Our agency equips technical colleges with radio-controlled cars, survey boats and small robot arms, bought by open tender.
We ask for a brushless RC servo of standard size that fits the mounts and linkages the colleges already have.

1. Volume: 4,000 a year, all alike.
2. Torque at 7.4 V: 3.4 N·m (35 kg·cm) stalled for at least 0.5 s, and 1.1 N·m continuously. A jammed linkage must not burn the servo out.
3. Speed at 7.4 V, unloaded: 60° in 0.115 s.
4. Travel: 180° for pulses of 500 to 2,500 µs, with fixed stops no more than 210° apart. The arm may go slack when power is cut.
5. Free play at the output: 0.6° at most.
6. Mounts: an opening of 40.5 x 20.5 mm, with M4 screws on a 49 x 10 mm pattern. The output axis lies 10 mm from the opening's centre, along its length. There is 30 mm of room below the mounting face and 22 mm above it, arm included.
7. Output: the standard 25-tooth, 5.9 mm servo spline with an M3 centre screw. Supply one arm for 2 mm link pins, the furthest at 29 mm and the nearest at 18 mm or less. It must hold 3.8 kg at 29 mm.
8. Supply: 6.0 to 8.4 V, 7.5 A at most. The lead is at least 250 mm long (black ground, red supply, yellow signal) and fits a three-pin 2.54 mm header.
9. Mass: 95 g at most, without the lead.
10. Protection: IP54, for wet tracks and boat decks.
11. Repair: college staff must be able to change the gears with screwdrivers alone.

---

**From 35 kg·cm to forces inside**

At the 29 mm hole, 3.4 N·m is a link force of 117 N (3.4 / 0.029). I put the nearest hole at 16.4 mm, where the same stall gives 207 N. The continuous 1.1 N·m is 38 N at 29 mm, or 3.9 kg. The worst cases are a stall with the arm near either end of travel, a jam, and a long hold.

The speed asks for 87 rpm at the output. I aim 10 % higher, at 95.7 rpm, since a motor of 26,000 rpm would give 0.115 s with nothing left for the drag of grease and shaft seal. The case is 20 mm wide, so I take a brushless motor 15 mm across and 18 mm long, built to order: 28,600 rpm and 17 mN·m stalled. So fast a winding gives 2.47 mN·m per ampere (7.4 V / 2,995 rad/s), and the stall takes 6.9 A. Its rotor is inside, so its still outer shell can sit in a close bore of the case and give off heat there. An outer rotor would need an air gap all round.

**A 299:1 train in a 20 mm case**

28,600 / 95.7 calls for about 299:1. Three meshes don't fit. With 3.3:1 kept for the last, the other two need 9.5:1 each, and a wheel of 86 teeth at module 0.3 is 26.1 mm across in a room 17.6 mm wide.

Four meshes do it:

| Mesh | Teeth | Module |
|---|---|---|
| 1 | 9:51 | 0.3 |
| 2 | 12:48 | 0.3 |
| 3 | 9:36 | 0.4 |
| 4 | 10:33 | 0.5 |

That makes 299.2:1. In a row, their centre distances add up to 37.75 mm, but only 30 mm lies between the output axis and the far end of the case. So I fold the train over three axes, at x = -10 (output), 0.75 (centre shaft) and 9.75 (motor). The first and third gears share the centre shaft. The second stands over the motor.

**A gear that stands over the motor pinion**

The second gear needs support on the motor's own axis. A post rises from the deck round the motor pinion and holds a brass bush, and the second wheel is a bell that covers the post. Its pinion has a root diameter of 3.0 mm, so a 2 mm bore would leave 0.5 mm under the teeth. I cut it solid, with a journal at each end.

The first and third gears turn directly on a fixed, hardened 2 mm pin.

**Teeth sized to their load**

The last mesh carries 412 N at stall (3.4 / 0.00825). Over a 4.5 mm face at module 0.5, with a form factor near 0.3, that is about 610 MPa at the tooth root. Brass or aluminium would yield, so this mesh is 16MnCr5, case-hardened over a tough core. The other two steel pinions and the third wheel are the same steel. The second wheel is 42CrMo4. The first mesh sees only 12.6 N (17 / 1.35), so a brass pinion and a 7075 aluminium wheel serve there.

Each compound gear is two hobbed pieces. The pinion's teeth are turned down at one end and pressed into a broached hole of their own outline, so teeth carry the torque and not friction.

The output gear also needs a fine spline, a stop dog on its face and a blind D-shaped socket. I mould that blank in steel, with even walls and 0.5° of draft on its recess, dog and upper shoulder, then hob its teeth and grind its journals.

**Holding the output shaft**

The spline has to pass through the upper bearing, which sets its bore at 6 mm. I use a 6 x 12 x 3 above the gear and a 5 x 13 x 4 below, 14.8 mm apart at their middles.

At stall on the outer hole the lower bearing carries at most 275 N, against a static rating of 430 N. The upper one carries 85 N at neutral but 339 N at an end of travel, against 295 N. On the nearest hole it reaches 456 N. A larger outside diameter would eat the 0.5 mm wall that the 13 mm boss leaves. That leaves a safety of 0.87, or 0.65. A stall on a stop is worse: with the force on the dog, the bearing carries some 520 N, or 0.57. Handbooks ask at least 0.5 of a slow ball bearing that needn't run quietly, but below 1 its races may take dents that add play, so this stays open until the play is measured after such stalls. Left to itself, the motor would draw 9.3 A in a stall at 8.4 V (8.4 / 0.9 Ω) and be 35 % stronger, and these would fall to 0.64, 0.48 and 0.42. So the controller holds the current to 6.9 A, and the motor to 17 mN·m, at any voltage. At 1.1 N·m the safety is 2.

**Half a degree of play**

Tooth backlash adds up to 0.14° at the horn. The play of bores and bushes brings the estimate to 0.5°. The third gear matters most, so its bore is 2.03 mm, while the first has 2.05 because the horn sees only a thirteenth of its play. Horn and shaft share the same spline flanks and have no play.

**Three case pieces, and why metal**

The gears go in from above, and the motor, sensor and board from below. The middle case is therefore open at both ends, between a top case and a cover. Four M2 x 30 screws pass up through cover and middle case and hold 6.1 mm of thread in the top case.

At 92.5° either way, the gear's dog meets a lug in the top case. A stall presses it there with about 515 N (3.4 / 0.0066) on 1.0 x 2.5 mm, which is 200 MPa. Glass-filled nylon would break. Steel would weigh 2.9 times as much as aluminium. I mill all three pieces in 6061-T6 and anodise them black. Castings would still need every bearing seat cut.

**Living with a stall**

A stall puts 6.9 A through a winding of 0.9 Ω, which is 43 W, all of it heat. The controller cuts the current to a third after 0.6 s, which leaves a ninth of the winding heat, about 4.8 W. The case has some 60 cm² of surface, and eight grooves 0.4 mm deep on each side add 5 cm². At 10 W/m²K in still air that is still a rise of more than 70 K, so a long push at 1.1 N·m relies on the mount to take heat too. At over 90 °C the case would burn a hand, so a temperature sensor beside the board's power parts makes the controller, at 60 °C, lower the current to what holds a still arm. That is 3.7 mN·m at most (1.1 / 299.2), or 1.5 A, 2 W and some 31 K. A hot servo then still holds 1.1 N·m, but at 67 % efficiency it lifts only 0.74 N·m.

**Water, board and lead**

A 0.5 mm O-ring lies in each case seam, inside the screws, and is squeezed by a fifth. Another seals the shaft above its bearing. A silicone grommet fills the lead's slot and grips each wire.

The board lies just above the cover with its power parts facing down, and a silicone pad carries the transistors' heat into the cover. The motor's pins are soldered straight into the board. A bought potentiometer under the output shaft reads the horn's angle. Its split, flatted shaft springs into the gear without play and fits one way only. Its lead plugs into the board, and no cable crosses a moving joint.

**Putting it together and taking it apart**

- The lower bearing, post bush, motor and sensor go into the middle case.
- The board, already soldered to its lead, follows from below, and the motor's pins are soldered from the open side.
- The first gear is laid on the deck and slid 1.3 mm under the post's head. The centre pin is then pushed in by hand.
- The second gear, output gear and third gear follow with grease, then the top case, cover, screws and horn.

For repair, the horn and four screws come off, and the four gears of the train lift out by hand. The motor's pinion is bonded to its shaft and is changed with the motor. A new motor or board needs a soldering iron. So motor, pinion, board and lead also come as one spare, from the first delivery on, soldered in a middle case that serves as a jig. With the gears out, it goes in from below, the position sensor's lead is plugged in on the way, and two screws from above hold the motor. Screwdrivers alone can fit it, though it costs far more than a pinion.

**Against the brief**

1. 4,000 a year: not shown yet; the milled, hobbed and moulded pieces suit it, but the machine hours per servo and the motor maker's deliveries have to be worked out.
2. Stall torque: to be tested. 17 mN·m x 299.2 gives 3.4 N·m only at 67 % efficiency, which needs greased gears. The upper bearing exceeds its static rating near the ends of travel; if dents bring the play over 0.6°, the top case needs a wider boss and a larger bearing. Continuous torque: to be tested hot, holding and lifting; a lift of 1.1 N·m is missed once the temperature sensor steps in. For that the motor must give the same torque with less heat, or the agency must agree that holding is enough; it has yet to be asked. Jam: the current cut and the temperature limit are to be tested.
3. Speed: to be tested; 28,600 / 299.2 is 95.6 rpm, or 0.105 s by calculation, which leaves 9 % for the drag of grease and shaft seal. The motor slows by that much under 1.8 mN·m, a tenth of its stall torque. Should the drag prove greater, 7.5 A leaves room for a winding 8 % faster still.
4. Travel: stops met, 185° apart; 180° by signal is to be tested. A full-speed run into a stop is to be tested.
5. Play: 0.5° estimated, to be tested. Hardening may leave a tight spot in some gear sets, so each servo's free-running current is checked.
6. Mounts: met, with a 40 x 20 mm case, 26.7 mm below the face and 19.5 mm above it, to the top of the horn screw. The soft grommet stands 5 mm out, so the servo is tipped in lead end first; to be tried in a mount.
7. Output and arm: fit met, with holes from 16.4 to 29 mm. Holding 3.8 kg is to be tested with the continuous torque. The arm sees 81 MPa beside its hub at stall.
8. Supply: lead met, 300 mm long. Running from 6.0 to 8.4 V and the current are to be tested; the controller's limit holds a stall to 6.9 A at any voltage.
9. Mass: 78 g estimated, to be weighed.
10. IP54: to be tested.
11. Gear change: met for the four gears of the train; for the motor's bonded pinion, met only with the soldered spare, which costs far more than a pinion.

design.py (build123d, millimetres) builds the pieces and their assembly, and ends with product, the parts list, where each made piece names the folder of its shop programs. Its other words: bodies: what moves as one, the first standing still; joins: how the copies of a body hold; joints: a tree, each at 0 in the pose drawn; stops: copies that meet at the end of a range; couples: gears, screws, belts and cables; cables: drawn only; order: each copy with the way it comes from, and how far; show: about six seconds of the product at work; yearly: how many are made in a year; spec: the ratings, loads, sizes and flows of such a product; drives: what moves each axis; tools: tool points with their payload. Part 1 of 2:

FILE: design.py
"""Standard-size brushless RC servo: three-piece aluminium case, four spur meshes, 25-tooth output and horn."""

import math
from collections import namedtuple

from build123d import *


# ---- Case, outside
CASE_L, CASE_W, CASE_R = 40, 20, 1.5
COVER_H, MIDDLE_H, TOP_H = 2.5, 22.8, 9.9
EDGE = 0.15  # break on seams and outer edges
EDGE_R, BLEND_R = 0.4, 0.5  # round on the outer edges of top and base; blend at the foot of cap, boss and collar
LEAD_IN = 0.2  # chamfer on seats, spigots and shaft ends
OUTPUT_X = -10
RIB_COUNT, RIB_PITCH, RIB_FIRST, RIB_GAP = 8, 2.5, 2.8, 0.6  # cooling grooves, from the middle case's foot; cut before anodising
RIB_DEPTH = 0.4
TAB_L, TAB_W, TAB_T, TAB_R, TAB_RISE = 53.6, 17.5, 2.4, 1.5, 1.4
TAB_ROOT_R = 1.1  # cutter's radius between tab and case
MOUNT_X, MOUNT_Y, MOUNT_D, MOUNT_SLOT = 49, 10, 4.5, 1.8  # standard servo mounting pattern
CAP_W, CAP_H, CAP_END, CAP_END_R, CAP_CORNER_R = 16.8, 1.6, 17.3, 12, 2
BOSS_D, BOSS_H, COLLAR_D, COLLAR_H = 13, 1.9, 10, 0.6

# ---- Seams and case screws
ROOM_L, ROOM_W = 37.6, 17.6  # round-ended mouth of the top and middle cases
INNER_L, INNER_W = 36, 16  # inside of the locating lips
LIP_PLAY = 0.05
SEAM_CORD, SEAM_RING_D = 0.5, 30
REBATE_W, REBATE_H = 0.6, 0.4  # squeezes the seam ring by a fifth
SCREW_X, SCREW_Y = 35.4, 15.4
CASE_SCREW_D, CASE_SCREW_L, CASE_HEAD_D, CASE_HEAD_H = 2, 30, 3.5, 1.3
CASE_THREAD_L, CASE_PILOT_D, CASE_PILOT_L = 6.9, 1.6, 7.8
SCREW_WAY_D, COVER_HOLE_D, HEAD_BORE_D, HEAD_BORE_H = 2.3, 2.1, 3.7, 1.4

# ---- Gear train
Mesh = namedtuple("Mesh", "module pinion wheel width thinning")  # teeth of each gear, the wheel's width, and what comes off each tooth for backlash
MESH_1, MESH_2, MESH_3, MESH_4 = Mesh(0.3, 9, 51, 1, 0.015), Mesh(0.3, 12, 48, 1.6, 0.015), Mesh(0.4, 9, 36, 2.4, 0.01), Mesh(0.5, 10, 33, 4.5, 0.005)
PRESSURE_ANGLE, SHIFT, TIP_CUT = 20, 0.5, 0.1  # in modules: pinions are shifted out and their tips shortened, wheels are shifted in
CENTRE_X = OUTPUT_X + MESH_4.module * (MESH_4.pinion + MESH_4.wheel) / 2
MOTOR_X = CENTRE_X + MESH_1.module * (MESH_1.pinion + MESH_1.wheel) / 2
RATIO = math.prod(mesh.wheel / mesh.pinion for mesh in (MESH_1, MESH_2, MESH_3, MESH_4))
PIN_D, PIN_M6, CENTRE_PIN_L = 2, 0.005, 18  # the centre shaft, at the middle of its tolerance
CENTRE_SEAT_D = 2.01  # the shaft pushes in and pulls out by hand
THIRD_BORE = 2.03  # the shop grinds no bore under 3, so it is reamed with just the play that hardening needs
FIRST_BORE = 2.05  # runs fastest, and the horn sees only a thirteenth of its play
PRESS = 0.015  # interference of pinion stubs and bushes
LIGHT_PRESS = 0.01  # of the outer rings
BOND_GAP = 0.05  # for retaining compound
END_PLAY = 0.1  # of the output shaft, and over each gear of the centre shaft
MOTOR_PINION_L, MOTOR_PINION_PILOT_D = 1.6, 1.1
FIRST_PINION_L, FIRST_SOCKET_D, FIRST_PILOT_D = 3.1, 3.9, 3.35
FIRST_TIP_CHAMFER = 0.3  # clears the output gear's teeth when the first gear rises in its end play
SECOND_PINION_L, SECOND_SOCKET_D, SECOND_PILOT_D, SECOND_STUB_L, SECOND_JOURNAL_L = 4.75, 4, 3.3, 1.8, 1.8
THIRD_PINION_L, THIRD_SOCKET_D, THIRD_PILOT_D = 7.4, 5.3, 4.6  # the pilot clears the root fillets of the pinion's teeth
THIRD_STUB_L = MESH_3.width + 0.1  # stands proud as the thrust face, and keeps the wheel's teeth off the second gear's bush
BELL_D, BELL_BORE, BELL_H, BELL_WEB = 10.6, 8.6, 6.3, 1.7
BUSH_D, BUSH_L, BUSH_FLANGE_D, BUSH_FLANGE_H = 3, 1.5, 4.4, 0.3
BUSH_BORE = 2.025  # closes by half of the press

# ---- Output shaft
UPPER_BEARING, LOWER_BEARING = (6, 12, 3), (5, 13, 4)  # MR126 and 695: bore, outside, width
UPPER_SEAT_D, LOWER_SEAT_D = UPPER_BEARING[1] - LIGHT_PRESS, LOWER_BEARING[1] - LIGHT_PRESS
UPPER_JOURNAL_D, LOWER_JOURNAL_D = UPPER_BEARING[0] - 0.01, LOWER_BEARING[0] - 0.01  # the inner rings slide on by hand
RING_SHARE = 0.28  # of a bearing's section, for each ring
SHOULDER_D, SHOULDER_R = 6.5, 0.4  # passes the third wheel
STEM_D, STEM_H, LOWER_JOURNAL_L = 5.7, 3.5, 3.9  # under the gear; passes the first wheel
RECESS_D, RECESS_HUB_D, RECESS_H = 11.8, 6.4, 2.2  # keeps the moulded walls even
DRAFT = 0.5  # of the moulded faces; spline and socket have none, since they grip
OUTPUT_H, JOURNAL_TOP = 16.5, 12.5  # from the gear's underside
SPLINE_TEETH, SPLINE_D, SPLINE_ROOT_D, VEE_APEX_D, VEE_ANGLE = 25, 5.9, 5.36, 5.3, 100  # standard 25T servo spline
KEY_D, KEY_FLAT, KEY_L = 3.1, 1, 5  # D-shaped socket, as moulded, that takes the sensor's shaft one way only
HORN_SCREW_D, HORN_SCREW_L, HORN_THREAD_L, HORN_PILOT_D, HORN_PILOT_L = 3, 6, 6.1, 2.5, 7.2
STOP_W, STOP_H, STOP_FROM, STOP_TO, TRAVEL = 3, 2.9, 4.6, 7.25, 185  # dog on the gear's face
SHAFT_SEAL_CORD, SHAFT_SEAL_SEAT_D, SHAFT_HOLE_D = 0.8, 7.3, 6.2
SEAL_LEAD_ANGLE, SEAL_LEAD_D, SEAL_LEAD_R = 20, 5.3, 1  # lead-ins of spline and journal for the shaft seal (ISO 3601-2): slope, small end, round

# ---- Horn
HORN_ANGLE = -4
HUB_D, HUB_H, ARM_T, TIP_R, REACH = 9.6, 5.4, 2.6, 3, 29
LINK_HOLE_D, LINK_PITCH, LINK_COUNT = 2, 3.15, 5
HORN_BORE_D, HORN_BORE_H = 6.5, 1.6
SOCKET_H, SOCKET_PILOT_D, SOCKET_MOUTH_D, HORN_HOLE_D = 3, 5.4, 6, 3.2

# ---- Middle case, inside; heights from its foot
LEDGE_H, BOARD_ROOM_H, SENSOR_SEAT_H, MOTOR_SEAT_H, DECK_H, MIDDLE_LIP_H = 1.4, 2.2, 15, 19.7, 20.5, 1
BAY_END_X, BAY_CORNER_R = -1.25, 3.5
POST_D, POST_FLAT, POST_H, POST_ROOM_D, POST_ROOM_H = 8, 2.3, 5.8, 6, 2
UNDERCUT_FLAT = 1.45  # the first wheel runs under the post's head
RELIEF_D, RELIEF_H = 11.2, 0.3  # clears the lower bearing's inner ring and shield
THRUST_D, THRUST_H = 3, 0.3
CENTRE_SEAT_L, PIN_PILOT_D, PIN_PILOT_L = 5.5, 1.8, 0.7
MOTOR_PLAY = 0.03
SLOT_W, SLOT_H = 5.6, 3.7  # for the grommet
SMALL_SCREW_D, SMALL_SCREW_L, SMALL_HOLE_D = 1.6, 4, 1.8

# ---- Top case, inside; heights from its rim
ROOF_H, LUG_H, LUG_CORNER_R = 9, 2.9, 1.1
WHEEL_ROOM_D, HUB_ROOM_D = 15.3, 12.5
BEARING_SEAT_H, RING_RELIEF_D, RING_RELIEF_H, SEAL_SEAT_H = 12, 10.6, 0.2, 13.4
BUSH_PILOT_D, BUSH_PILOT_L = 2.8, 0.5

# ---- Bottom cover, inside
COVER_FLOOR, COVER_LIP_H, PAD_SEAT_H = 1.3, 0.5, 0.3

# ---- Motor, sensor, board and pad
MOTOR_D, MOTOR_L, MOTOR_NOSE_D, MOTOR_NOSE_H, MOTOR_SHAFT_D, MOTOR_SHAFT_L, MOTOR_PCD = 15, 18, 5.8, 0.8, 1.5, 2.5, 12
MOTOR_FLAT = 0.55  # from the axis; drives the pinion
ROTOR_D, ROTOR_L, AIR_GAP = 6.5, 12, 0.25
MOTOR_PIN_L, PHASE_PIN_D, HALL_PIN_D, PHASE_HOLE_D, HALL_HOLE_D = 1.8, 0.8, 0.45, 1, 0.65
PHASE_PINS = [(4.8 * math.cos(math.radians(a)), 4.8 * math.sin(math.radians(a))) for a in (-55, 0, 55)]
HALL_PINS = [(-5.75, 1.27 * k) for k in range(-2, 3)]
SENSOR_D, SENSOR_H, SENSOR_EAR_T, SENSOR_EAR_D = 11, 4, 1, 3.2
SENSOR_EARS = [(6.6, y) for y in (-5.1, 5.1)]  # both on one side, so that it fits one way only
SENSOR_NOSE_D, SENSOR_NOSE_H, SENSOR_SHAFT_D, SENSOR_SHAFT_L = 5, 0.8, 3, 6.2
SENSOR_SLIT_W, SENSOR_SLIT_L, SENSOR_TIP_L, SENSOR_SPRING = 0.6, 5.2, 1.2, 0.05  # each prong of the split tip is sprung against the gear's socket
SENSOR_LUG_L = 1
SH_PITCH, SH_SOCKET, SH_PLUG, SH_DEPTH = 1, (5, 4.25, 2.95), (4, 5, 2), 3  # JST SH, three ways: width, length, height; depth of mating
SH_X, SH_Y = -4.4, 1.5  # mouth of the socket, which faces -y
BOARD_L, BOARD_W, BOARD_T = 37.2, 17.2, 0.8
LEAD_PADS, LEAD_HOLE_D = [(-14.4, y) for y in (-1.8, 0, 1.8)], 1  # ground, supply, signal: the wires lie flat on long pads, each anchored by a plated hole
PAD_L, PAD_W, PAD_T, PAD_R = 23, 13.6, 1.5, 2.2

# ---- Grommet and lead
WIRE_D, WIRE_H = 1.3, 2.1  # above the middle case's foot
FLANGE_W, FLANGE_H, FLANGE_T, FLANGE_DROP = 8, 4.7, 1.3, 0.7
NOSE_L, NOSE_ROOT, NOSE_TIP, NOSE_R = 3.7, (5.6, 2.8), (5.1, 2.4), 0.7
KEEPER_W, KEEPER_T, KEEPER_H = 7.6, 1, 4.5  # inner flange
NECK_W, NECK_H = 6.3, 4.2  # the slot and the cover squeeze it by an eighth
WIRE_PITCH, WIRE_WAY_D = 1.5, 1.15  # each wire is gripped in a hole of its own
SENSOR_WIRE_D, SENSOR_BEND_R = 0.6, 2
LOOP_TURN, LOOP_END_R = 450, 2.8  # the sensor's lead lies coiled under it
PLUG_L, PLUG_W, PLUG_T, PLUG_PITCH = 14, 7.9, 2.7, 2.54  # mates a three-pin 2.54 receiver header

# ---- Heights above the base
Z_MIDDLE = COVER_H
Z_TOP = Z_MIDDLE + MIDDLE_H
Z_DECK = Z_MIDDLE + DECK_H
Z_MOTOR = Z_MIDDLE + MOTOR_SEAT_H
Z_SENSOR = Z_MIDDLE + SENSOR_SEAT_H
Z_BOARD = Z_MIDDLE + LEDGE_H
Z_FIRST = Z_DECK + THRUST_H
Z_THIRD = Z_FIRST + FIRST_PINION_L + END_PLAY
Z_SECOND = Z_DECK + POST_H + BUSH_FLANGE_H
Z_OUTPUT = Z_DECK + STEM_H
Z_LOWER_BEARING = Z_DECK - LOWER_BEARING[2]
Z_ROOF = Z_TOP + ROOF_H
Z_UPPER_BEARING = Z_TOP + BEARING_SEAT_H - UPPER_BEARING[2]
SHOULDER_H = Z_UPPER_BEARING - END_PLAY - Z_OUTPUT - MESH_4.width
Z_HORN = Z_OUTPUT + OUTPUT_H - SOCKET_H
Z_WIRE = Z_MIDDLE + WIRE_H
Z_SH = Z_BOARD + SH_SOCKET[2] / 2

UP = (Align.CENTER, Align.CENTER, Align.MIN)
DOWN = (Align.CENTER, Align.CENTER, Align.MAX)
SCREWS = [(i * SCREW_X / 2, j * SCREW_Y / 2) for i, j in ((-1, -1), (1, -1), (1, 1), (-1, 1))]
MOUNTS = [(i * MOUNT_X / 2, j * MOUNT_Y / 2) for i, j in ((-1, -1), (1, -1), (1, 1), (-1, 1))]
MOTOR_SCREWS = [(MOTOR_X, j * MOTOR_PCD / 2) for j in (-1, 1)]
SENSOR_SCREWS = [(OUTPUT_X + x, y) for x, y in SENSOR_EARS]
SH_WAYS = [k * SH_PITCH for k in (-1, 0, 1)]
SH_REAR_Y = SH_Y + SH_DEPTH - SH_PLUG[1]
SENSOR_LUGS = [(-SENSOR_BEND_R, SH_REAR_Y - LOOP_END_R - way) for way in SH_WAYS]
LINK_HOLES = [(REACH - k * LINK_PITCH, 0) for k in range(LINK_COUNT)]
RIB_HEIGHTS = [RIB_FIRST + k * RIB_PITCH for k in range(RIB_COUNT)]


def level(z):
    return Plane.XY.offset(z)


def polar(radius, degrees):
    return radius * math.cos(math.radians(degrees)), radius * math.sin(math.radians(degrees))


def rim(part, z):
    """The outer edges of the flat faces at height z."""
    return [edge for face in part.faces().filter_by(Plane.XY) if abs(face.center().Z - z) < 1e-4 for edge in face.outer_wire().edges()]


def foot(part, z):
    """The edges where something rises from the flat faces at height z."""
    return [edge for face in part.faces().filter_by(Plane.XY) if abs(face.center().Z - z) < 1e-4 for wire in face.inner_wires() for edge in wire.edges()]


def rounds(part, z, *diameters):
    """The circular edges of these diameters at height z."""
    return [edge for edge in part.edges().filter_by(GeomType.CIRCLE) if abs(edge.arc_center.Z - z) < 1e-4 and any(abs(2 * edge.radius - d) < 1e-4 for d in diameters)]


def drilled(diameter, depth, angle=140):
    """A drilled hole with its point, from z = 0 upward."""
    point = diameter / 2 / math.tan(math.radians(angle / 2))
    return Solid.make_cylinder(diameter / 2, depth) + Solid.make_cone(diameter / 2, 0, point, level(depth))


# ---- Tooth forms
def tip_diameter(mesh, pinion):
    return mesh.module * (mesh.pinion + 2 * (1 + SHIFT - TIP_CUT) if pinion else mesh.wheel + 2 * (1 - SHIFT))


def flank(mesh, pinion, steps=4):
    """Radius and half angle of an involute tooth of the mesh's pinion or wheel, from root to tip."""
    module, alpha = mesh.module, math.radians(PRESSURE_ANGLE)
    teeth, shift = (mesh.pinion, SHIFT) if pinion else (mesh.wheel, -SHIFT)
    pitch_r = module * teeth / 2
    base_r = pitch_r * math.cos(alpha)
    root_r = pitch_r + module * (shift - 1.25)
    tip_r = tip_diameter(mesh, pinion) / 2
    at_base = (module * (math.pi / 2 + 2 * shift * math.tan(alpha)) - mesh.thinning) / (2 * pitch_r) + math.tan(alpha) - alpha
    first, last = (math.sqrt(max((r / base_r) ** 2 - 1, 0)) for r in (root_r, tip_r))
    rolls = [math.sqrt(first**2 + (last**2 - first**2) * k / steps) for k in range(steps + 1)]
    points = [(base_r * math.hypot(1, t), math.degrees(at_base - t + math.atan(t))) for t in rolls]
    return [(root_r, points[0][1]), *points[1:]]


def toothed(side, teeth):
    """A gear's outline from one flank, with a tooth on +x."""
    (root_r, root_half), (tip_r, _) = side[0], side[-1]
    edges = []
    for k in range(teeth):
        mid, step = 360 * k / teeth, 360 / teeth
        rising = [Vector(polar(r, mid - half)) for r, half in side]
        falling = [Vector(polar(r, mid + half)) for r, half in reversed(side)]
        edges += [Edge.make_spline(rising), Edge.make_three_point_arc(rising[-1], polar(tip_r, mid), falling[0]), Edge.make_spline(falling),
                  Edge.make_three_point_arc(falling[-1], polar(root_r, mid + step / 2), polar(root_r, mid + step - root_half))]
    return Face(Wire(edges))


def pinion_outline(mesh):
    return toothed(flank(mesh, True), mesh.pinion)


def wheel_outline(mesh):
    return toothed(flank(mesh, False), mesh.wheel)


def stub_socket(mesh, pilot_d, socket_d):
    """The broached hole that takes the turned-down teeth of a pinion: it has their flanks, and presses on their round tips alone."""
    with BuildSketch() as socket:
        add(pinion_outline(mesh))
        Circle(socket_d / 2, mode=Mode.INTERSECT)
        Circle(pilot_d / 2)
    return socket.sketch


def spline_points(root_d):
    """Corners of the 25 vees; shaft and horn share their flanks, so that the horn has no play."""
    slope = math.tan(math.radians(VEE_ANGLE / 2))
    vee = [Vector(d / 2, side * slope * (d - VEE_APEX_D) / 2) for d, side in ((SPLINE_D, -1), (root_d, -1), (root_d, 1), (SPLINE_D, 1))]
    corners = [corner.rotate(Axis.Z, 360 * k / SPLINE_TEETH) for k in range(SPLINE_TEETH) for corner in vee]
    return [(corner.X, corner.Y) for corner in corners]


def flatted(x, diameter, flat):
    """A round about (x, 0) with a flat toward -x."""
    with BuildSketch() as outline:
        with Locations((x, 0)):
            Circle(diameter / 2)
        with Locations((x - flat - diameter / 2, 0)):
            Rectangle(diameter, diameter, mode=Mode.SUBTRACT)
    return outline.sketch


# ---- Outlines of the case
def case_outline():
    with BuildSketch() as outline:
        RectangleRounded(CASE_L, CASE_W, CASE_R)
    return outline.sketch


def obround(length, width, grow=0):
    with BuildSketch() as outline:
        SlotOverall(length + 2 * grow, width + 2 * grow)
    return outline.sketch


def tab_outline():
    with BuildSketch() as outline:
        RectangleRounded(CASE_L, CASE_W, CASE_R)
        RectangleRounded(TAB_L, TAB_W, TAB_R)
        fillet([v for v in outline.vertices() if abs(abs(v.Y) - TAB_W / 2) < 1e-4 and abs(v.X) < CASE_L / 2], TAB_ROOT_R)
    return outline.sketch


def cap_outline():
    with BuildSketch() as outline:
        with Locations((CAP_END - CAP_END_R, 0)):
            Circle(CAP_END_R)
        Rectangle(CASE_L, CAP_W, mode=Mode.INTERSECT)
        with Locations(((OUTPUT_X + CAP_W / 2) / 2, 0)):
            SlotCenterToCenter(CAP_W / 2 - OUTPUT_X, CAP_W)
        fillet([v for v in outline.vertices() if abs(abs(v.Y) - CAP_W / 2) < 1e-4 and v.X > CAP_END - CAP_W / 4], CAP_CORNER_R)
    return outline.sketch


def roof_outline():
    """The upper part of the gear room: all of it but two lugs, whose faces stop the output gear's dog."""
    stop_angle = 180 - TRAVEL / 2
    with BuildSketch() as lug:
        with Locations(Location((OUTPUT_X, 0), stop_angle)):
            with Locations((0, -STOP_W / 2)):
                Rectangle(CASE_W, CENTRE_X - OUTPUT_X, align=(Align.MIN, Align.MAX))
        with Locations((OUTPUT_X, 0)):
            Circle(HUB_ROOM_D / 2, mode=Mode.SUBTRACT)
        with Locations((CENTRE_X, 0)):
            Circle(WHEEL_ROOM_D / 2, mode=Mode.SUBTRACT)
            Rectangle(WHEEL_ROOM_D / 2, CASE_L * 2, mode=Mode.SUBTRACT)
        mirror(about=Plane.XZ)
    with BuildSketch() as outline:
        SlotOverall(ROOM_L, ROOM_W)
        add(lug.sketch, mode=Mode.SUBTRACT)
        fillet([v for v in outline.vertices() if abs(abs(v.Y) - ROOM_W / 2) < 1e-4 and OUTPUT_X + 0.1 < v.X < CENTRE_X], LUG_CORNER_R)
    return outline.sketch


def bay_outline():
    """The room for sensor and wires."""
    with BuildSketch() as outline:
        SlotOverall(INNER_L, INNER_W)
        with Locations((BAY_END_X, 0)):
            Rectangle(CASE_L, CASE_W, align=(Align.MIN, Align.CENTER), mode=Mode.SUBTRACT)
        fillet(outline.vertices().group_by(Axis.X)[-1], BAY_CORNER_R)
    return outline.sketch


def horn_outline():
    taper = math.degrees(math.asin((HUB_D / 2 - TIP_R) / REACH))
    hub_x, hub_y = polar(HUB_D / 2, 90 - taper)
    tip_x, tip_y = polar(TIP_R, 90 - taper)
    with BuildSketch() as outline:
        with BuildLine():
            ThreePointArc((hub_x, hub_y), (-HUB_D / 2, 0), (hub_x, -hub_y))
            Line((hub_x, -hub_y), (REACH + tip_x, -tip_y))
            ThreePointArc((REACH + tip_x, -tip_y), (REACH + TIP_R, 0), (REACH + tip_x, tip_y))
            Line((REACH + tip_x, tip_y), (hub_x, hub_y))
        make_face()
    return outline.sketch


# ---- Case
def make_top_case():
    cap_top = TOP_H + CAP_H
    boss_top = cap_top + BOSS_H
    with BuildPart() as case:
        extrude(case_outline(), TOP_H)
        with BuildSketch(level(TAB_RISE)):
            add(tab_outline())
        extrude(amount=TAB_T)
        with BuildSketch(level(TOP_H)):
            add(cap_outline())
        extrude(amount=CAP_H)
        with Locations((OUTPUT_X, 0, cap_top)):
            Cylinder(BOSS_D / 2, BOSS_H, align=UP)
            Cylinder(COLLAR_D / 2, BOSS_H + COLLAR_H, align=UP)
        chamfer(rim(case, 0), EDGE)
        for z in (TOP_H, cap_top, boss_top):
            fillet(rim(case, z), EDGE_R)
            fillet(foot(case, z), BLEND_R)
        # Mounting holes, open to the ends of the tabs
        with BuildSketch(level(TAB_RISE)):
            with Locations(*MOUNTS):
                Circle(MOUNT_D / 2)
            with GridLocations(MOUNT_X + MOUNT_D, MOUNT_Y, 2, 2):
                Rectangle(MOUNT_D, MOUNT_SLOT)
        extrude(amount=TAB_T, mode=Mode.SUBTRACT)
        # Gear room with its stop lugs, and the rebate for the seam ring
        extrude(obround(ROOM_L, ROOM_W), ROOF_H - LUG_H, mode=Mode.SUBTRACT)
        extrude(roof_outline(), ROOF_H, dir=(0, 0, 1), mode=Mode.SUBTRACT)
        extrude(obround(ROOM_L, ROOM_W, REBATE_W), REBATE_H, mode=Mode.SUBTRACT)
        # Seats of the upper bearing, the shaft seal and the bushes
        with Locations((OUTPUT_X, 0)):
            Cylinder(UPPER_SEAT_D / 2, BEARING_SEAT_H, align=UP, mode=Mode.SUBTRACT)
            Cylinder(RING_RELIEF_D / 2, BEARING_SEAT_H + RING_RELIEF_H, align=UP, mode=Mode.SUBTRACT)
            Cylinder(SHAFT_SEAL_SEAT_D / 2, SEAL_SEAT_H, align=UP, mode=Mode.SUBTRACT)
            Cylinder(SHAFT_HOLE_D / 2, boss_top + COLLAR_H, align=UP, mode=Mode.SUBTRACT)
        with Locations((CENTRE_X, 0, ROOF_H), (MOTOR_X, 0, ROOF_H)):
            Cylinder(BUSH_D / 2, BUSH_L, align=UP, mode=Mode.SUBTRACT)
            Cylinder(BUSH_PILOT_D / 2, BUSH_L + BUSH_PILOT_L, align=UP, mode=Mode.SUBTRACT)
        chamfer(rounds(case, ROOF_H, BUSH_D, UPPER_SEAT_D), EDGE)
        # Threads of the case screws
        with Locations(*SCREWS):
            Cylinder(CASE_SCREW_D / 2, CASE_THREAD_L, align=UP, mode=Mode.SUBTRACT)
            add(drilled(CASE_PILOT_D, CASE_PILOT_L), mode=Mode.SUBTRACT)
    return case.part


def make_middle_case():
    with BuildPart() as case:
        extrude(case_outline(), MIDDLE_H)
        chamfer(rim(case, 0) + rim(case, MIDDLE_H), EDGE)
        # Cooling grooves along both sides
        with Locations(*[(0, side * CASE_W / 2, z) for side in (-1, 1) for z in RIB_HEIGHTS]):
            Box(CASE_L, 2 * RIB_DEPTH, RIB_GAP, mode=Mode.SUBTRACT)
        # Locating lip and gear deck
        with BuildSketch(level(MIDDLE_H)):
            add(obround(ROOM_L, ROOM_W, -LIP_PLAY / 2))
        extrude(amount=MIDDLE_LIP_H)
        chamfer(rim(case, MIDDLE_H + MIDDLE_LIP_H), LEAD_IN)
        with BuildSketch(level(DECK_H)):
            SlotOverall(INNER_L, INNER_W)
        extrude(amount=MIDDLE_H, mode=Mode.SUBTRACT)
        # Post of the second gear and thrust face of the first gear
        with BuildSketch(level(DECK_H)):
            add(flatted(MOTOR_X, POST_D, UNDERCUT_FLAT))
        extrude(amount=POST_ROOM_H)
        with BuildSketch(level(DECK_H + POST_ROOM_H)):
            add(flatted(MOTOR_X, POST_D, POST_FLAT))
        extrude(amount=POST_H - POST_ROOM_H)
        with Locations((CENTRE_X, 0, DECK_H)):
            Cylinder(THRUST_D / 2, THRUST_H, align=UP)
        # Board ledge, seam rebate, sensor bay and motor bore
        extrude(obround(ROOM_L, ROOM_W, REBATE_W), REBATE_H, mode=Mode.SUBTRACT)
        extrude(obround(ROOM_L, ROOM_W), LEDGE_H, mode=Mode.SUBTRACT)
        extrude(obround(INNER_L, INNER_W), BOARD_ROOM_H, mode=Mode.SUBTRACT)
        extrude(bay_outline(), SENSOR_SEAT_H, mode=Mode.SUBTRACT)
        with Locations((MOTOR_X, 0)):
            Cylinder((MOTOR_D + MOTOR_PLAY) / 2, MOTOR_SEAT_H, align=UP, mode=Mode.SUBTRACT)
            Cylinder(POST_ROOM_D / 2, DECK_H + POST_ROOM_H, align=UP, mode=Mode.SUBTRACT)
        chamfer(rounds(case, BOARD_ROOM_H, MOTOR_D + MOTOR_PLAY), LEAD_IN)
        # Seats of the lower bearing, the sensor's nose, the centre shaft and the post's bush
        with Locations((OUTPUT_X, 0, DECK_H)):
            Cylinder(LOWER_SEAT_D / 2, LOWER_BEARING[2], align=DOWN, mode=Mode.SUBTRACT)
            Cylinder(RELIEF_D / 2, LOWER_BEARING[2] + RELIEF_H, align=DOWN, mode=Mode.SUBTRACT)
            Cylinder((SENSOR_NOSE_D + LIP_PLAY) / 2, DECK_H, align=DOWN, mode=Mode.SUBTRACT)
        with Locations((CENTRE_X, 0, DECK_H + THRUST_H)):
            Cylinder(CENTRE_SEAT_D / 2, CENTRE_SEAT_L, align=DOWN, mode=Mode.SUBTRACT)
            add(drilled(PIN_PILOT_D, CENTRE_SEAT_L + PIN_PILOT_L), rotation=(180, 0, 0), mode=Mode.SUBTRACT)
        with Locations((MOTOR_X, 0, DECK_H + POST_H)):
            Cylinder(BUSH_D / 2, BUSH_L, align=DOWN, mode=Mode.SUBTRACT)
            Cylinder(BUSH_PILOT_D / 2, POST_H, align=DOWN, mode=Mode.SUBTRACT)
        chamfer(rounds(case, DECK_H, LOWER_SEAT_D), LEAD_IN)
        chamfer(rounds(case, DECK_H + POST_H, BUSH_D) + rounds(case, DECK_H + THRUST_H, CENTRE_SEAT_D), EDGE)
        # Screw holes and the grommet's slot
        with BuildSketch():
            with Locations(*SCREWS):
                Circle(SCREW_WAY_D / 2)
            with Locations(*MOTOR_SCREWS):
                Circle(SMALL_HOLE_D / 2)
            with Locations(*SENSOR_SCREWS):
                Circle(SMALL_SCREW_D / 2)
        extrude(amount=MIDDLE_H, mode=Mode.SUBTRACT)
        with Locations((-CASE_L / 2, 0)):
            Box(CASE_L - INNER_L + SLOT_W, SLOT_W, SLOT_H, align=UP, mode=Mode.SUBTRACT)
    return case.part


def make_bottom_cover():
    with BuildPart() as cover:
        extrude(case_outline(), COVER_H)
        fillet(rim(cover, 0), EDGE_R)
        chamfer(rim(cover, COVER_H), EDGE)
        # The lip centres the cover and the seam ring, and stays 0.1 under the board
        with BuildSketch(level(COVER_H)):
            add(obround(ROOM_L, ROOM_W, -LIP_PLAY / 2))
        extrude(amount=COVER_LIP_H)
        chamfer(rim(cover, COVER_H + COVER_LIP_H), EDGE)
        with BuildSketch(level(COVER_FLOOR)):
            SlotOverall(INNER_L, INNER_W)
        extrude(amount=COVER_H, mode=Mode.SUBTRACT)
        # The pad's seat is central, so that the cover goes on either way round
        with BuildSketch(level(COVER_FLOOR)):
            RectangleRounded(PAD_L, PAD_W, PAD_R)
        extrude(amount=-PAD_SEAT_H, mode=Mode.SUBTRACT)
        # Sunk screw heads; the screws pass outside the seam rings and need no seals
        with Locations(*SCREWS):
            Cylinder(HEAD_BORE_D / 2, HEAD_BORE_H, align=UP, mode=Mode.SUBTRACT)
            Cylinder(COVER_HOLE_D / 2, COVER_H, align=UP, mode=Mode.SUBTRACT)
    return cover.part


def make_horn():
    with BuildPart() as horn:
        with BuildSketch(level(HUB_H - ARM_T)):
            add(horn_outline())
        extrude(amount=ARM_T)
        Cylinder(HUB_D / 2, HUB_H - ARM_T, align=UP)
        chamfer(rim(horn, HUB_H) + rim(horn, 0), EDGE)
        with Locations((0, 0, HUB_H)):
            CounterBoreHole(HORN_HOLE_D / 2, HORN_BORE_D / 2, HORN_BORE_H)
            with Locations(*LINK_HOLES):
                CounterSinkHole(LINK_HOLE_D / 2, LINK_HOLE_D / 2 + EDGE, counter_sink_angle=90)
        # Socket for the 25T spline, with its lead-in
        with BuildSketch():
            Polygon(*spline_points(SOCKET_PILOT_D), align=None)
        extrude(amount=SOCKET_H, mode=Mode.SUBTRACT)
        Cone(SOCKET_MOUTH_D / 2, 0, SOCKET_MOUTH_D / 2, align=UP, mode=Mode.SUBTRACT)
    return horn.part


# ---- Gears
def lead_length(diameter):
    """Of the shaft seal's lead-in, from its small end up to this diameter."""
    return (diameter - SEAL_LEAD_D) / 2 / math.tan(math.radians(SEAL_LEAD_ANGLE))


def seal_lead(diameter, start, end):
    """Half section of a round from start to end, and of the shaft seal's lead-in beyond it."""
    top = end + lead_length(diameter)
    with BuildSketch(Plane.XZ) as section:
        outline = Polygon((0, start), (diameter / 2, start), (diameter / 2, end), (SEAL_LEAD_D / 2, top), (0, top), align=None)
        fillet(outline.vertices().group_by(Axis.Y)[1], SEAL_LEAD_R)
    return section.sketch


def make_output_gear():
    """Origin: the gear's underside. No hob of the shop is as fine as the spline, so the blank is injection-moulded in steel with its vees"""
    width, end = MESH_4.width, -STEM_H - LOWER_JOURNAL_L
    with BuildPart() as gear:
        # Spline, with a lead-in down to its roots
        with BuildSketch(level(JOURNAL_TOP)):
            Polygon(*spline_points(SPLINE_ROOT_D), align=None)
        extrude(amount=OUTPUT_H - JOURNAL_TOP)
        revolve(seal_lead(SPLINE_D, JOURNAL_TOP, OUTPUT_H - lead_length(SPLINE_D)), Axis.Z, mode=Mode.INTERSECT)
        # Wheel, cored from below, and the dog that meets the stops
        extrude(wheel_outline(MESH_4), width)
        with BuildSketch():
            Circle(RECESS_D / 2)
            Circle(RECESS_HUB_D / 2, mode=Mode.SUBTRACT)
        extrude(amount=RECESS_H, taper=DRAFT, mode=Mode.SUBTRACT)
        fillet(rim(gear, RECESS_H) + foot(gear, RECESS_H), SHOULDER_R)
        with BuildSketch(level(width)):
            Circle(STOP_TO)
            with Locations((-STOP_FROM, 0)):
                Rectangle(STOP_TO, STOP_W, align=(Align.MAX, Align.CENTER), mode=Mode.INTERSECT)
        extrude(amount=STOP_H, taper=DRAFT)
        # Shoulders and journals; the vees run out in the upper one's lead-in, so that the seal meets no step
        with BuildSketch(level(width)):
            Circle(SHOULDER_D / 2)
        extrude(amount=SHOULDER_H, taper=DRAFT)
        revolve(seal_lead(UPPER_JOURNAL_D, width, JOURNAL_TOP), Axis.Z)
        fillet(rounds(gear, width, SHOULDER_D), SHOULDER_R)
        Cylinder(STEM_D / 2, STEM_H, align=DOWN)
        Cylinder(LOWER_JOURNAL_D / 2, -end, align=DOWN)
        chamfer(rounds(gear, end, LOWER_JOURNAL_D), LEAD_IN)
        # Socket of the sensor's shaft and thread of the horn screw
        with BuildSketch(level(end)):
            add(flatted(0, KEY_D, KEY_FLAT))
        extrude(amount=KEY_L, mode=Mode.SUBTRACT)
        with Locations((0, 0, end)):
            Cone(KEY_D / 2 + LEAD_IN, 0, KEY_D / 2 + LEAD_IN, align=UP, mode=Mode.SUBTRACT)
        with Locations((0, 0, OUTPUT_H)):
            Hole(HORN_SCREW_D / 2, HORN_THREAD_L)
            add(drilled(HORN_PILOT_D, HORN_PILOT_L), rotation=(180, 0, 0), mode=Mode.SUBTRACT)
    return gear.part


def stubbed_pinion(mesh, length, socket_d, stub_l, stub_on_top=False):
    """A pinion whose teeth are turned down at one end, where they are pressed into its wheel; that end has a lead-in."""
    stub_r = (socket_d + PRESS) / 2
    side = [(0, 0), (stub_r - LEAD_IN / 2, 0), (stub_r, LEAD_IN), (stub_r, stub_l), (socket_d, stub_l), (socket_d, length), (0, length)]
    with BuildPart() as pinion:
        extrude(pinion_outline(mesh), length)
        with BuildSketch(Plane.XZ):
            Polygon(*[(r, length - z if stub_on_top else z) for r, z in side], align=None)
        revolve(axis=Axis.Z, mode=Mode.INTERSECT)
    return pinion.part


def make_third_pinion():
    with BuildPart() as pinion:
        add(stubbed_pinion(MESH_4, THIRD_PINION_L, THIRD_SOCKET_D, THIRD_STUB_L, stub_on_top=True))
        Hole(THIRD_BORE / 2)
    return pinion.part


def make_second_pinion():
    """Cut on its own shaft, which runs in a bush at each end."""
    with BuildPart() as pinion:
        add(stubbed_pinion(MESH_3, SECOND_PINION_L, SECOND_SOCKET_D, SECOND_STUB_L))
        with Locations((0, 0, SECOND_PINION_L / 2)):
            Cylinder(PIN_D / 2, SECOND_PINION_L + 2 * SECOND_JOURNAL_L)
        chamfer(rounds(pinion, -SECOND_JOURNAL_L, PIN_D) + rounds(pinion, SECOND_PINION_L + SECOND_JOURNAL_L, PIN_D), LEAD_IN)
    return pinion.part


def make_first_pinion():
    top_r = tip_diameter(MESH_2, True) / 2 - FIRST_TIP_CHAMFER
    with BuildPart() as pinion:
        add(stubbed_pinion(MESH_2, FIRST_PINION_L, FIRST_SOCKET_D, MESH_1.width))
        Cone(top_r + FIRST_PINION_L, top_r, FIRST_PINION_L, align=UP, mode=Mode.INTERSECT)
        Hole(FIRST_BORE / 2)
    return pinion.part


def motor_pinion_hole():
    with BuildSketch() as hole:
        Circle((MOTOR_SHAFT_D + BOND_GAP / 2) / 2)
        with Locations((MOTOR_FLAT + BOND_GAP / 4, 0)):
            Rectangle(MOTOR_SHAFT_D, MOTOR_SHAFT_D, align=(Align.MIN, Align.CENTER), mode=Mode.SUBTRACT)
    return hole.sketch


def make_motor_pinion():
    with BuildPart() as pinion:
        extrude(pinion_outline(MESH_1), MOTOR_PINION_L)
        extrude(motor_pinion_hole(), MOTOR_PINION_L, mode=Mode.SUBTRACT)
    return pinion.part


def flat_wheel(mesh, socket):
    with BuildPart() as wheel:
        with BuildSketch():
            add(wheel_outline(mesh))
            add(socket, mode=Mode.SUBTRACT)
        extrude(amount=mesh.width)
    return wheel.part


def make_third_wheel():
    return flat_wheel(MESH_3, stub_socket(MESH_4, THIRD_PILOT_D, THIRD_SOCKET_D))


def make_first_wheel():
    return flat_wheel(MESH_1, stub_socket(MESH_2, FIRST_PILOT_D, FIRST_SOCKET_D))


def make_second_wheel():
    """A bell that covers the post, with its teeth round the mouth."""
    with BuildPart() as wheel:
        extrude(wheel_outline(MESH_2), MESH_2.width)
        Cylinder(BELL_D / 2, BELL_H, align=UP)
        chamfer(rounds(wheel, BELL_H, BELL_D), LEAD_IN)
        Cylinder(BELL_BORE / 2, BELL_H - BELL_WEB, align=UP, mode=Mode.SUBTRACT)
        with BuildSketch():
            add(stub_socket(MESH_3, SECOND_PILOT_D, SECOND_SOCKET_D))
        extrude(amount=BELL_H, mode=Mode.SUBTRACT)
    return wheel.part


def make_shaft_bush():
    """Takes an end of a gear shaft; its flange is the gear's thrust face"""
    with BuildPart() as bush:
        Cylinder(BUSH_FLANGE_D / 2, BUSH_FLANGE_H, align=UP)
        Cylinder((BUSH_D + PRESS) / 2, BUSH_FLANGE_H + BUSH_L, align=UP)
        chamfer(rounds(bush, BUSH_FLANGE_H + BUSH_L, BUSH_D + PRESS), LEAD_IN)
        Hole(BUSH_BORE / 2)
    return bush.part


# ---- Board, pad and grommet
def make_control_board():
    """Its parts face the cover, so it is fitted turned over about x"""
    holes = ((PHASE_HOLE_D, [(MOTOR_X + x, y) for x, y in PHASE_PINS]), (HALL_HOLE_D, [(MOTOR_X + x, y) for x, y in HALL_PINS]), (LEAD_HOLE_D, LEAD_PADS))
    with BuildPart() as board:
        with BuildSketch():
            SlotOverall(BOARD_L, BOARD_W)
            for diameter, places in holes:
                with Locations(*[(x, -y) for x, y in places]):
                    Circle(diameter / 2, mode=Mode.SUBTRACT)
        extrude(amount=BOARD_T)
    return board.part


def make_thermal_pad():
    """Squeezed between the cover and the power transistors, regulator and controller"""
    with BuildPart() as pad:
        with BuildSketch():
            RectangleRounded(PAD_L, PAD_W, PAD_R)
        extrude(amount=PAD_T)
    return pad.part


def make_grommet():
    """Origin: on the case's end face, at the foot of the slot."""
    axis_x = CASE_L / 2 + OUTPUT_X
    with BuildPart() as grommet:
        # Neck and inner flange follow the case's wall, and leave room for the board and the seam ring
        with Locations((0, 0, SLOT_H / 2)):
            Box(axis_x, NECK_W, NECK_H, align=(Align.MIN, Align.CENTER, Align.CENTER))
        with BuildSketch(level(WIRE_H)):
            with Locations((axis_x, 0)):
                Circle(INNER_W / 2)
            Rectangle(2 * axis_x, KEEPER_W, mode=Mode.INTERSECT)
        extrude(amount=KEEPER_H - WIRE_H)
        with Locations((axis_x, 0)):
            for radius, height in ((INNER_W / 2 - KEEPER_T, KEEPER_H), (ROOM_W / 2, WIRE_H), (ROOM_W / 2 + REBATE_W, REBATE_H)):
                Cylinder(radius, 2 * height, mode=Mode.SUBTRACT)
        # Outer flange and tapered nose
        with BuildSketch(Plane.YZ):
            with Locations((0, FLANGE_H / 2 - FLANGE_DROP)):
                RectangleRounded(FLANGE_W, FLANGE_H, NOSE_R / 2)
        extrude(amount=-FLANGE_T)
        for x, (width, height) in ((-FLANGE_T, NOSE_ROOT), (-FLANGE_T - NOSE_L, NOSE_TIP)):
            with BuildSketch(Plane.YZ.offset(x)):
                with Locations((0, WIRE_H)):
                    RectangleRounded(width, height, NOSE_R)
        loft()
        with BuildSketch(Plane.YZ):
            with Locations((0, WIRE_H)):
                with GridLocations(WIRE_PITCH, 0, len(LEAD_PADS), 1):
                    Circle(WIRE_WAY_D / 2)
        extrude(amount=axis_x, both=True, mode=Mode.SUBTRACT)
    return grommet.part


# ---- Bought units
def make_motor_stator():
    """Origin: the mounting face."""
    with BuildPart() as stator:
        Cylinder(MOTOR_D / 2, MOTOR_L, align=DOWN)
        Cylinder(MOTOR_NOSE_D / 2, MOTOR_NOSE_H, align=UP)
        chamfer(rounds(stator, 0, MOTOR_D) + rounds(stator, -MOTOR_L, MOTOR_D), 0.3)
        with Locations((0, 0, -MOTOR_L / 2)):
            Cylinder(ROTOR_D / 2 + AIR_GAP, ROTOR_L + 2 * AIR_GAP, mode=Mode.SUBTRACT)
        Hole(MOTOR_SHAFT_D / 2 + 0.02)
        with GridLocations(0, MOTOR_PCD, 1, 2):
            Hole(SMALL_SCREW_D / 2, SMALL_SCREW_L)
        for diameter, pins in ((PHASE_PIN_D, PHASE_PINS), (HALL_PIN_D, HALL_PINS)):
            with Locations(*[(x, y, -MOTOR_L) for x, y in pins]):
                Cylinder(diameter / 2, MOTOR_PIN_L, align=DOWN)
    return stator.part


def make_motor_rotor():
    with BuildPart() as rotor:
        with Locations((0, 0, MOTOR_SHAFT_L)):
            Cylinder(MOTOR_SHAFT_D / 2, MOTOR_SHAFT_L + MOTOR_L - 0.2, align=DOWN)
        chamfer(rounds(rotor, MOTOR_SHAFT_L, MOTOR_SHAFT_D), 0.1)
        with Locations((MOTOR_FLAT, 0, MOTOR_SHAFT_L)):
            Box(MOTOR_SHAFT_D, MOTOR_SHAFT_D, MOTOR_PINION_L, align=(Align.MIN, Align.CENTER, Align.MAX), mode=Mode.SUBTRACT)
        with Locations((0, 0, -MOTOR_L / 2)):
            Cylinder(ROTOR_D / 2, ROTOR_L)
    return rotor.part


def make_sensor_body():
    """Origin: the mounting face."""
    with BuildPart() as body:
        Cylinder(SENSOR_D / 2, SENSOR_H, align=DOWN)
        with BuildSketch():
            for x, y in SENSOR_EARS:
                SlotCenterPoint((x / 2, y / 2), (x, y), SENSOR_EAR_D)
        extrude(amount=-SENSOR_EAR_T)
        Cylinder(SENSOR_NOSE_D / 2, SENSOR_NOSE_H, align=UP)
        chamfer(rounds(body, SENSOR_NOSE_H, SENSOR_NOSE_D), LEAD_IN)
        Hole(SENSOR_SHAFT_D / 2 + 0.02, SENSOR_H - 1)
        with Locations(*SENSOR_EARS):
            Hole(SMALL_HOLE_D / 2)
        with Locations(*[(x, y, -SENSOR_H) for x, y in SENSOR_LUGS]):
            Box(0.3, 0.5, SENSOR_LUG_L, align=DOWN)
    return body.part


def make_sensor_shaft():
    """One flat; behind the tip it is set back, so that the slit end can spring."""
    slit_foot, tip_foot = SENSOR_SHAFT_L - SENSOR_SLIT_L, SENSOR_SHAFT_L - SENSOR_TIP_L
    spread = (KEY_D - SENSOR_SHAFT_D) / 2 + SENSOR_SPRING
    with BuildPart() as shaft:
        with Locations((0, 0, slit_foot)):
            Cylinder(SENSOR_SHAFT_D / 2, slit_foot + SENSOR_H - 1.05, align=DOWN)
        with BuildSketch(level(slit_foot)):
            add(flatted(0, SENSOR_SHAFT_D, KEY_FLAT - SENSOR_SPRING))
        extrude(amount=tip_foot - slit_foot)
        with BuildSketch(level(tip_foot)):
            add(flatted(spread, SENSOR_SHAFT_D, spread + KEY_FLAT + SENSOR_SPRING))
        extrude(amount=SENSOR_TIP_L)
        chamfer(rim(shaft, SENSOR_SHAFT_L), LEAD_IN)
        with Locations((0, 0, SENSOR_SHAFT_L)):
            Box(SENSOR_SLIT_W, 2 * SENSOR_SHAFT_D, SENSOR_SLIT_L, align=DOWN, mode=Mode.SUBTRACT)
    return shaft.part


def sensor_plug_section(grow=0):
    """Two bevels key it."""
    with BuildSketch(Plane.XZ) as section:
        outline = Rectangle(SH_PLUG[0] + grow, SH_PLUG[2] + grow)
        chamfer(outline.vertices().group_by(Axis.Y)[-1], 0.4)
    return section.sketch


def make_sensor_socket():
    """Origin: the middle of its mouth."""
    with BuildPart() as socket:
        Box(*SH_SOCKET, align=(Align.CENTER, Align.MIN, Align.CENTER))
        extrude(sensor_plug_section(), SH_DEPTH, dir=(0, 1, 0), mode=Mode.SUBTRACT)
    return socket.part


def make_sensor_plug():
    """Origin: the end where the wires go in."""
    with BuildPart() as plug:
        extrude(sensor_plug_section(2 * LIGHT_PRESS), SH_PLUG[1], dir=(0, 1, 0))
    return plug.part


def inner_ring(bore, outside, width):
    with BuildPart() as ring:
        Cylinder((bore + RING_SHARE * (outside - bore)) / 2, width, align=UP)
        Hole(bore / 2)
        chamfer(rounds(ring, 0, bore) + rounds(ring, width, bore), EDGE)
    return ring.part


def outer_ring(bore, outside, width):
    """With the balls and cage, which lie a little below its faces"""
    wall = RING_SHARE * (outside - bore) / 2
    with BuildPart() as ring:
        Cylinder(outside / 2, width, align=UP)
        chamfer(ring.edges().filter_by(GeomType.CIRCLE), EDGE)
        Hole(bore / 2 + wall + 0.03)
        with Locations((0, 0, 0), (0, 0, width)):
            Cylinder(outside / 2 - wall, 0.3, mode=Mode.SUBTRACT)
    return ring.part


def make_upper_inner_ring():
    return inner_ring(*UPPER_BEARING)


def make_upper_outer_ring():
    return outer_ring(*UPPER_BEARING)


def make_lower_inner_ring():
    return inner_ring(*LOWER_BEARING)


def make_lower_outer_ring():
    return outer_ring(*LOWER_BEARING)


def make_centre_shaft():
    with BuildPart() as pin:
        Cylinder((PIN_D + PIN_M6) / 2, CENTRE_PIN_L, align=UP)
        chamfer(pin.edges().filter_by(GeomType.CIRCLE), LEAD_IN)
    return pin.part


def pan_screw(diameter, length, head_d, head_h):
    with BuildPart() as screw:
        Cylinder(head_d / 2, head_h, align=UP)
        fillet(rounds(screw, head_h, head_d), 0.55 * head_h)
        Cylinder(diameter / 2, length, align=DOWN)
        chamfer(rounds(screw, -length, diameter), 0.12 * diameter)
        with BuildSketch(level(head_h)):
            Rectangle(0.5 * head_d, 0.12 * head_d)
            Rectangle(0.12 * head_d, 0.5 * head_d)
        extrude(amount=-0.6 * head_h, mode=Mode.SUBTRACT)
    return screw.part


def make_case_screw():
    return pan_screw(CASE_SCREW_D, CASE_SCREW_L, CASE_HEAD_D, CASE_HEAD_H)


def make_horn_screw():
    return pan_screw(HORN_SCREW_D, HORN_SCREW_L, 5.6, 2.4)


def make_small_screw():
    return pan_screw(SMALL_SCREW_D, SMALL_SCREW_L, 3.2, 1.3)


def make_seam_ring():
    """As it lies round a locating lip."""
    with BuildPart() as ring:
        path = obround(ROOM_L, ROOM_W, SEAM_CORD / 2).wire()
        with BuildSketch(Plane(path @ 0, z_dir=path % 0)):
            Circle(SEAM_CORD / 2)
        sweep(path=path)
    return ring.part


def o_ring(bore, cord):
    with BuildPart() as ring:
        Torus((bore + cord) / 2, cord / 2)
    return ring.part


def make_shaft_seal():
    """As it sits, squeezed between shaft and seat."""
    return o_ring((UPPER_JOURNAL_D + SHAFT_SEAL_SEAT_D) / 2 - SHAFT_SEAL_CORD, SHAFT_SEAL_CORD)


def make_lead_plug():
    """Origin: under the end where the wires go in; two bevels key it."""
    with BuildPart() as plug:
        Box(PLUG_L, PLUG_W, PLUG_T, align=(Align.MIN, Align.CENTER, Align.MIN))
        chamfer(plug.edges().filter_by(Axis.X).group_by(Axis.Z)[-1], 0.6)
        with Locations((PLUG_L, 0, PLUG_T / 2)):
            with GridLocations(0, PLUG_PITCH, 1, 3):
                Box(PLUG_L, 0.9, 0.9, mode=Mode.SUBTRACT)
        with Locations((PLUG_L / 2, 0, PLUG_T)):
            with GridLocations(0, PLUG_PITCH, 1, 3):
                Box(3, 1.5, 0.8, mode=Mode.SUBTRACT)
    return plug.part


# ---- Each gear's angle follows from the horn's, so that all teeth are in mesh
def driver_angle(mesh, wheel_angle, toward):
    """Of the pinion that lies in the direction toward from its wheel."""
    return (toward + 180 + ((toward - wheel_angle) * mesh.wheel - 180) / mesh.pinion) % (360 / mesh.pinion)


THIRD_ANGLE = driver_angle(MESH_4, HORN_ANGLE, 0)
SECOND_ANGLE = driver_angle(MESH_3, THIRD_ANGLE, 0)
FIRST_ANGLE = driver_angle(MESH_2, SECOND_ANGLE, 180)
ROTOR_ANGLE = driver_angle(MESH_1, FIRST_ANGLE, 0)

# ---- The lead: its middle line, and how far the twist has gone at each point
TWIST_R, TWIST_PITCH = 0.8, 18

NOSE_X = -CASE_L / 2 - FLANGE_T - NOSE_L
LEAD_LINE = [(-28.5, 0, 5.1, 185), (-38.5, 0, 5.8, 35), (-52.5, 0, 6.9, -180), (-71, 0, 10.6, -540), (-84, -2, 12.5, -800)]
COIL_X, COIL_R, COIL_TURNS, COIL_TOP, COIL_FOOT = -112, 17, 1.75, 11.5, 1.5  # the rest of its 300 lies coiled
PLUG_X = -96


def lead_points(wire):
    """The way of one wire (0 ground, 1 supply, 2 signal) from its pad through the grommet to the plug."""
    knots, steps = list(LEAD_LINE), round(8 * COIL_TURNS)
    for k in range(steps + 1):
        x, y = polar(COIL_R, -45 * k)
        place = (COIL_X + x, y - COIL_R, COIL_TOP + (COIL_FOOT - COIL_TOP) * k / steps)
        knots.append((*place, knots[-1][3] - 360 * math.dist(place, knots[-1][:3]) / TWIST_PITCH))
    line = Edge.make_spline([Vector(k[:3]) for k in knots])
    marks = [line.param_at_point(k[:3]) for k in knots]
    side = (wire - 1) * WIRE_PITCH
    points = [(*LEAD_PADS[wire], Z_BOARD + WIRE_D / 2), (-INNER_L / 2 + KEEPER_T, side, Z_WIRE), (-CASE_L / 2, side, Z_WIRE), (NOSE_X, side, Z_WIRE)]
    for a, b, start, end in zip(knots, knots[1:], marks, marks[1:]):
        count = round((a[3] - b[3]) / 60)
        for k in range(count):
            u = start + (end - start) * k / count
            across = (line % u).cross(Vector(0, 0, 1)).normalized()
            y, z = polar(TWIST_R, a[3] + (b[3] - a[3]) * k / count + 120 * wire)
            points.append(tuple(line @ u + across * y + across.cross(line % u) * z))
    plug_y = (1 - wire) * PLUG_PITCH
    return points + [(PLUG_X - 3, plug_y, PLUG_T / 2), (PLUG_X, plug_y, PLUG_T / 2)]


def sensor_wire_points(wire):
    """The way of one wire (0 ground, 1 wiper, 2 supply) from the plug, round the loop and up into its lug."""
    lug_z, start_r, steps = Z_SENSOR - SENSOR_H - SENSOR_LUG_L, SH_X - OUTPUT_X, LOOP_TURN // 30
    points = []
    for k in range(steps + 1):
        x, y = polar(start_r + (LOOP_END_R - start_r) * (k / steps) ** 2 + SH_WAYS[wire], -LOOP_TURN * k / steps)
        points.append((OUTPUT_X + x, SH_REAR_Y + y, Z_SH + (lug_z - SENSOR_BEND_R - Z_SH) * k / steps))
    for angle in (240, 210, 180):
        x, z = polar(SENSOR_BEND_R, angle)
        points.append((OUTPUT_X + x, SENSOR_LUGS[wire][1], lug_z + z))
    return points


def through(points):
    """Each point with the cable's direction there."""
    ways = [(Vector(points[min(k + 1, len(points) - 1)]) - Vector(points[max(k - 1, 0)])).normalized() for k in range(len(points))]
    return [["frame", [round(v, 2) for v in point], [round(v, 3) for v in way]] for point, way in zip(points, ways)]


if __name__ == "__main__":
    bush, seam_ring, case_screw, small_screw = make_shaft_bush(), make_seam_ring(), make_case_screw(), make_small_screw()
    over = (180, 0, 0)
    assembly = Compound(children=[
        Location((0, 0, Z_MIDDLE)) * make_middle_case(),  # Middle case-1
        Location((0, 0, Z_TOP)) * make_top_case(),  # Top case-1
        Location((0, 0, 0)) * make_bottom_cover(),  # Bottom cover-1
        Location((OUTPUT_X, 0, Z_HORN), HORN_ANGLE) * make_horn(),  # Horn-1
        Location((OUTPUT_X, 0, Z_HORN + HUB_H - HORN_BORE_H), HORN_ANGLE) * make_horn_screw(),  # Horn screw-1
        Location((OUTPUT_X, 0, Z_OUTPUT), HORN_ANGLE) * make_output_gear(),  # Output gear-1
        Location((OUTPUT_X, 0, Z_UPPER_BEARING)) * make_upper_inner_ring(),  # Upper inner ring-1
        Location((OUTPUT_X, 0, Z_UPPER_BEARING)) * make_upper_outer_ring(),  # Upper outer ring-1
        Location((OUTPUT_X, 0, Z_LOWER_BEARING)) * make_lower_inner_ring(),  # Lower inner ring-1
        Location((OUTPUT_X, 0, Z_LOWER_BEARING)) * make_lower_outer_ring(),  # Lower outer ring-1
        Location((OUTPUT_X, 0, Z_TOP + SEAL_SEAT_H - SHAFT_SEAL_CORD / 2)) * make_shaft_seal(),  # Shaft seal-1
        Location((CENTRE_X, 0, Z_THIRD), THIRD_ANGLE) * make_third_pinion(),  # Third pinion-1
        Location((CENTRE_X, 0, Z_THIRD + THIRD_PINION_L - THIRD_STUB_L), THIRD_ANGLE) * make_third_wheel(),  # Third wheel-1
        Location((MOTOR_X, 0, Z_SECOND), SECOND_ANGLE) * make_second_pinion(),  # Second pinion-1
        Location((MOTOR_X, 0, Z_SECOND + SECOND_STUB_L - BELL_H), SECOND_ANGLE) * make_second_wheel(),  # Second wheel-1
        Location((CENTRE_X, 0, Z_FIRST), FIRST_ANGLE) * make_first_pinion(),  # First pinion-1
        Location((CENTRE_X, 0, Z_FIRST), FIRST_ANGLE) * make_first_wheel(),  # First wheel-1
        Location((CENTRE_X, 0, Z_FIRST - CENTRE_SEAT_L)) * make_centre_shaft(),  # Centre shaft-1
        *[Location((x, 0, Z_ROOF - BUSH_FLANGE_H)) * bush for x in (CENTRE_X, MOTOR_X)],  # Shaft bush
        Location((MOTOR_X, 0, Z_SECOND), over) * bush,  # Shaft bush-3
        Location((MOTOR_X, 0, Z_MOTOR)) * make_motor_stator(),  # Motor stator-1
        Location((MOTOR_X, 0, Z_MOTOR), ROTOR_ANGLE) * make_motor_rotor(),  # Motor rotor-1
        Location((MOTOR_X, 0, Z_MOTOR + MOTOR_SHAFT_L - MOTOR_PINION_L), ROTOR_ANGLE) * make_motor_pinion(),  # Motor pinion-1
        Location((OUTPUT_X, 0, Z_SENSOR)) * make_sensor_body(),  # Sensor body-1
        Location((OUTPUT_X, 0, Z_SENSOR), HORN_ANGLE) * make_sensor_shaft(),  # Sensor shaft-1
        *[Location((x, y, Z_DECK)) * small_screw for x, y in MOTOR_SCREWS],  # Small screw
        *[Location((x, y, Z_SENSOR - SENSOR_EAR_T), over) * small_screw for x, y in SENSOR_SCREWS],  # Small screw
        Location((0, 0, Z_BOARD), over) * make_control_board(),  # Control board-1
        Location((SH_X, SH_Y, Z_SH)) * make_sensor_socket(),  # Sensor socket-1
        Location((SH_X, SH_REAR_Y, Z_SH)) * make_sensor_plug(),  # Sensor plug-1
        Location((0, 0, COVER_FLOOR - PAD_SEAT_H)) * make_thermal_pad(),  # Thermal pad-1
        Location((-CASE_L / 2, 0, Z_MIDDLE)) * make_grommet(),  # Grommet-1
        *[Location((0, 0, z + REBATE_H / 2)) * seam_ring for z in (Z_MIDDLE, Z_TOP)],  # Seam ring
        *[Location((x, y, HEAD_BORE_H), over) * case_screw for x, y in SCREWS],  # Case screw
        Location((PLUG_X, 0, 0)) * make_lead_plug(),  # Lead plug-1
    ])

MOTOR_RPM, VOLTS = 28600, 7.4  # motor and sensor are built to order; their sizes and ratings are estimates
MOTOR = f"brushless servo motor 15 x 18, four poles, Hall sensors, flatted shaft, insulating end cap, {VOLTS} V 14 W continuous, {MOTOR_RPM} rpm, 0.9 ohm, 17 mN m at 6.9 A"
SENSOR = "rotary position sensor (potentiometer) 11 x 4, 5k linear, 220 deg, split D shaft 3, lead 40 long"
UPPER, LOWER = "ball bearing MR126 6 x 12 x 3, open, C0 295 N", "ball bearing 695ZZ 5 x 13 x 4, C0 430 N"
ABOVE, BELOW = [0, 0, 1], [0, 0, -1]
BLACK = "#24262c anodised aluminium"


def hinge(name, moves, x, z, **more):
    return {"name": name, "type": "hinge", "on": "frame", "moves": moves, "at": [x, 0, z], "axis": ABOVE, **more}


def copies(name, *numbers):
    return [f"{name}-{k}" for k in numbers]


product = {
    "name": "Brushless RC servo, standard size, 35 kg cm",
    "yearly": 4000,
    "pieces": {
        "Middle case": {"folder": "middle_case", "material": "aluminium 6061-T6", "finish": BLACK},
        "Top case": {"folder": "top_case", "material": "aluminium 6061-T6", "finish": BLACK},
        "Bottom cover": {"folder": "bottom_cover", "material": "aluminium 6061-T6", "finish": BLACK},
        "Horn": {"folder": "horn", "material": "aluminium 6061-T6", "finish": BLACK},
        "Output gear": {"folder": "output_gear", "material": "case-hardening steel 16MnCr5", "finish": "steel"},
        "Third pinion": {"folder": "third_pinion", "material": "case-hardening steel 16MnCr5", "finish": "steel"},
        "Third wheel": {"folder": "third_wheel", "material": "case-hardening steel 16MnCr5", "finish": "steel"},
        "Second pinion": {"folder": "second_pinion", "material": "case-hardening steel 16MnCr5", "finish": "steel"},
        "Second wheel": {"folder": "second_wheel", "material": "alloy steel 42CrMo4", "finish": "steel"},
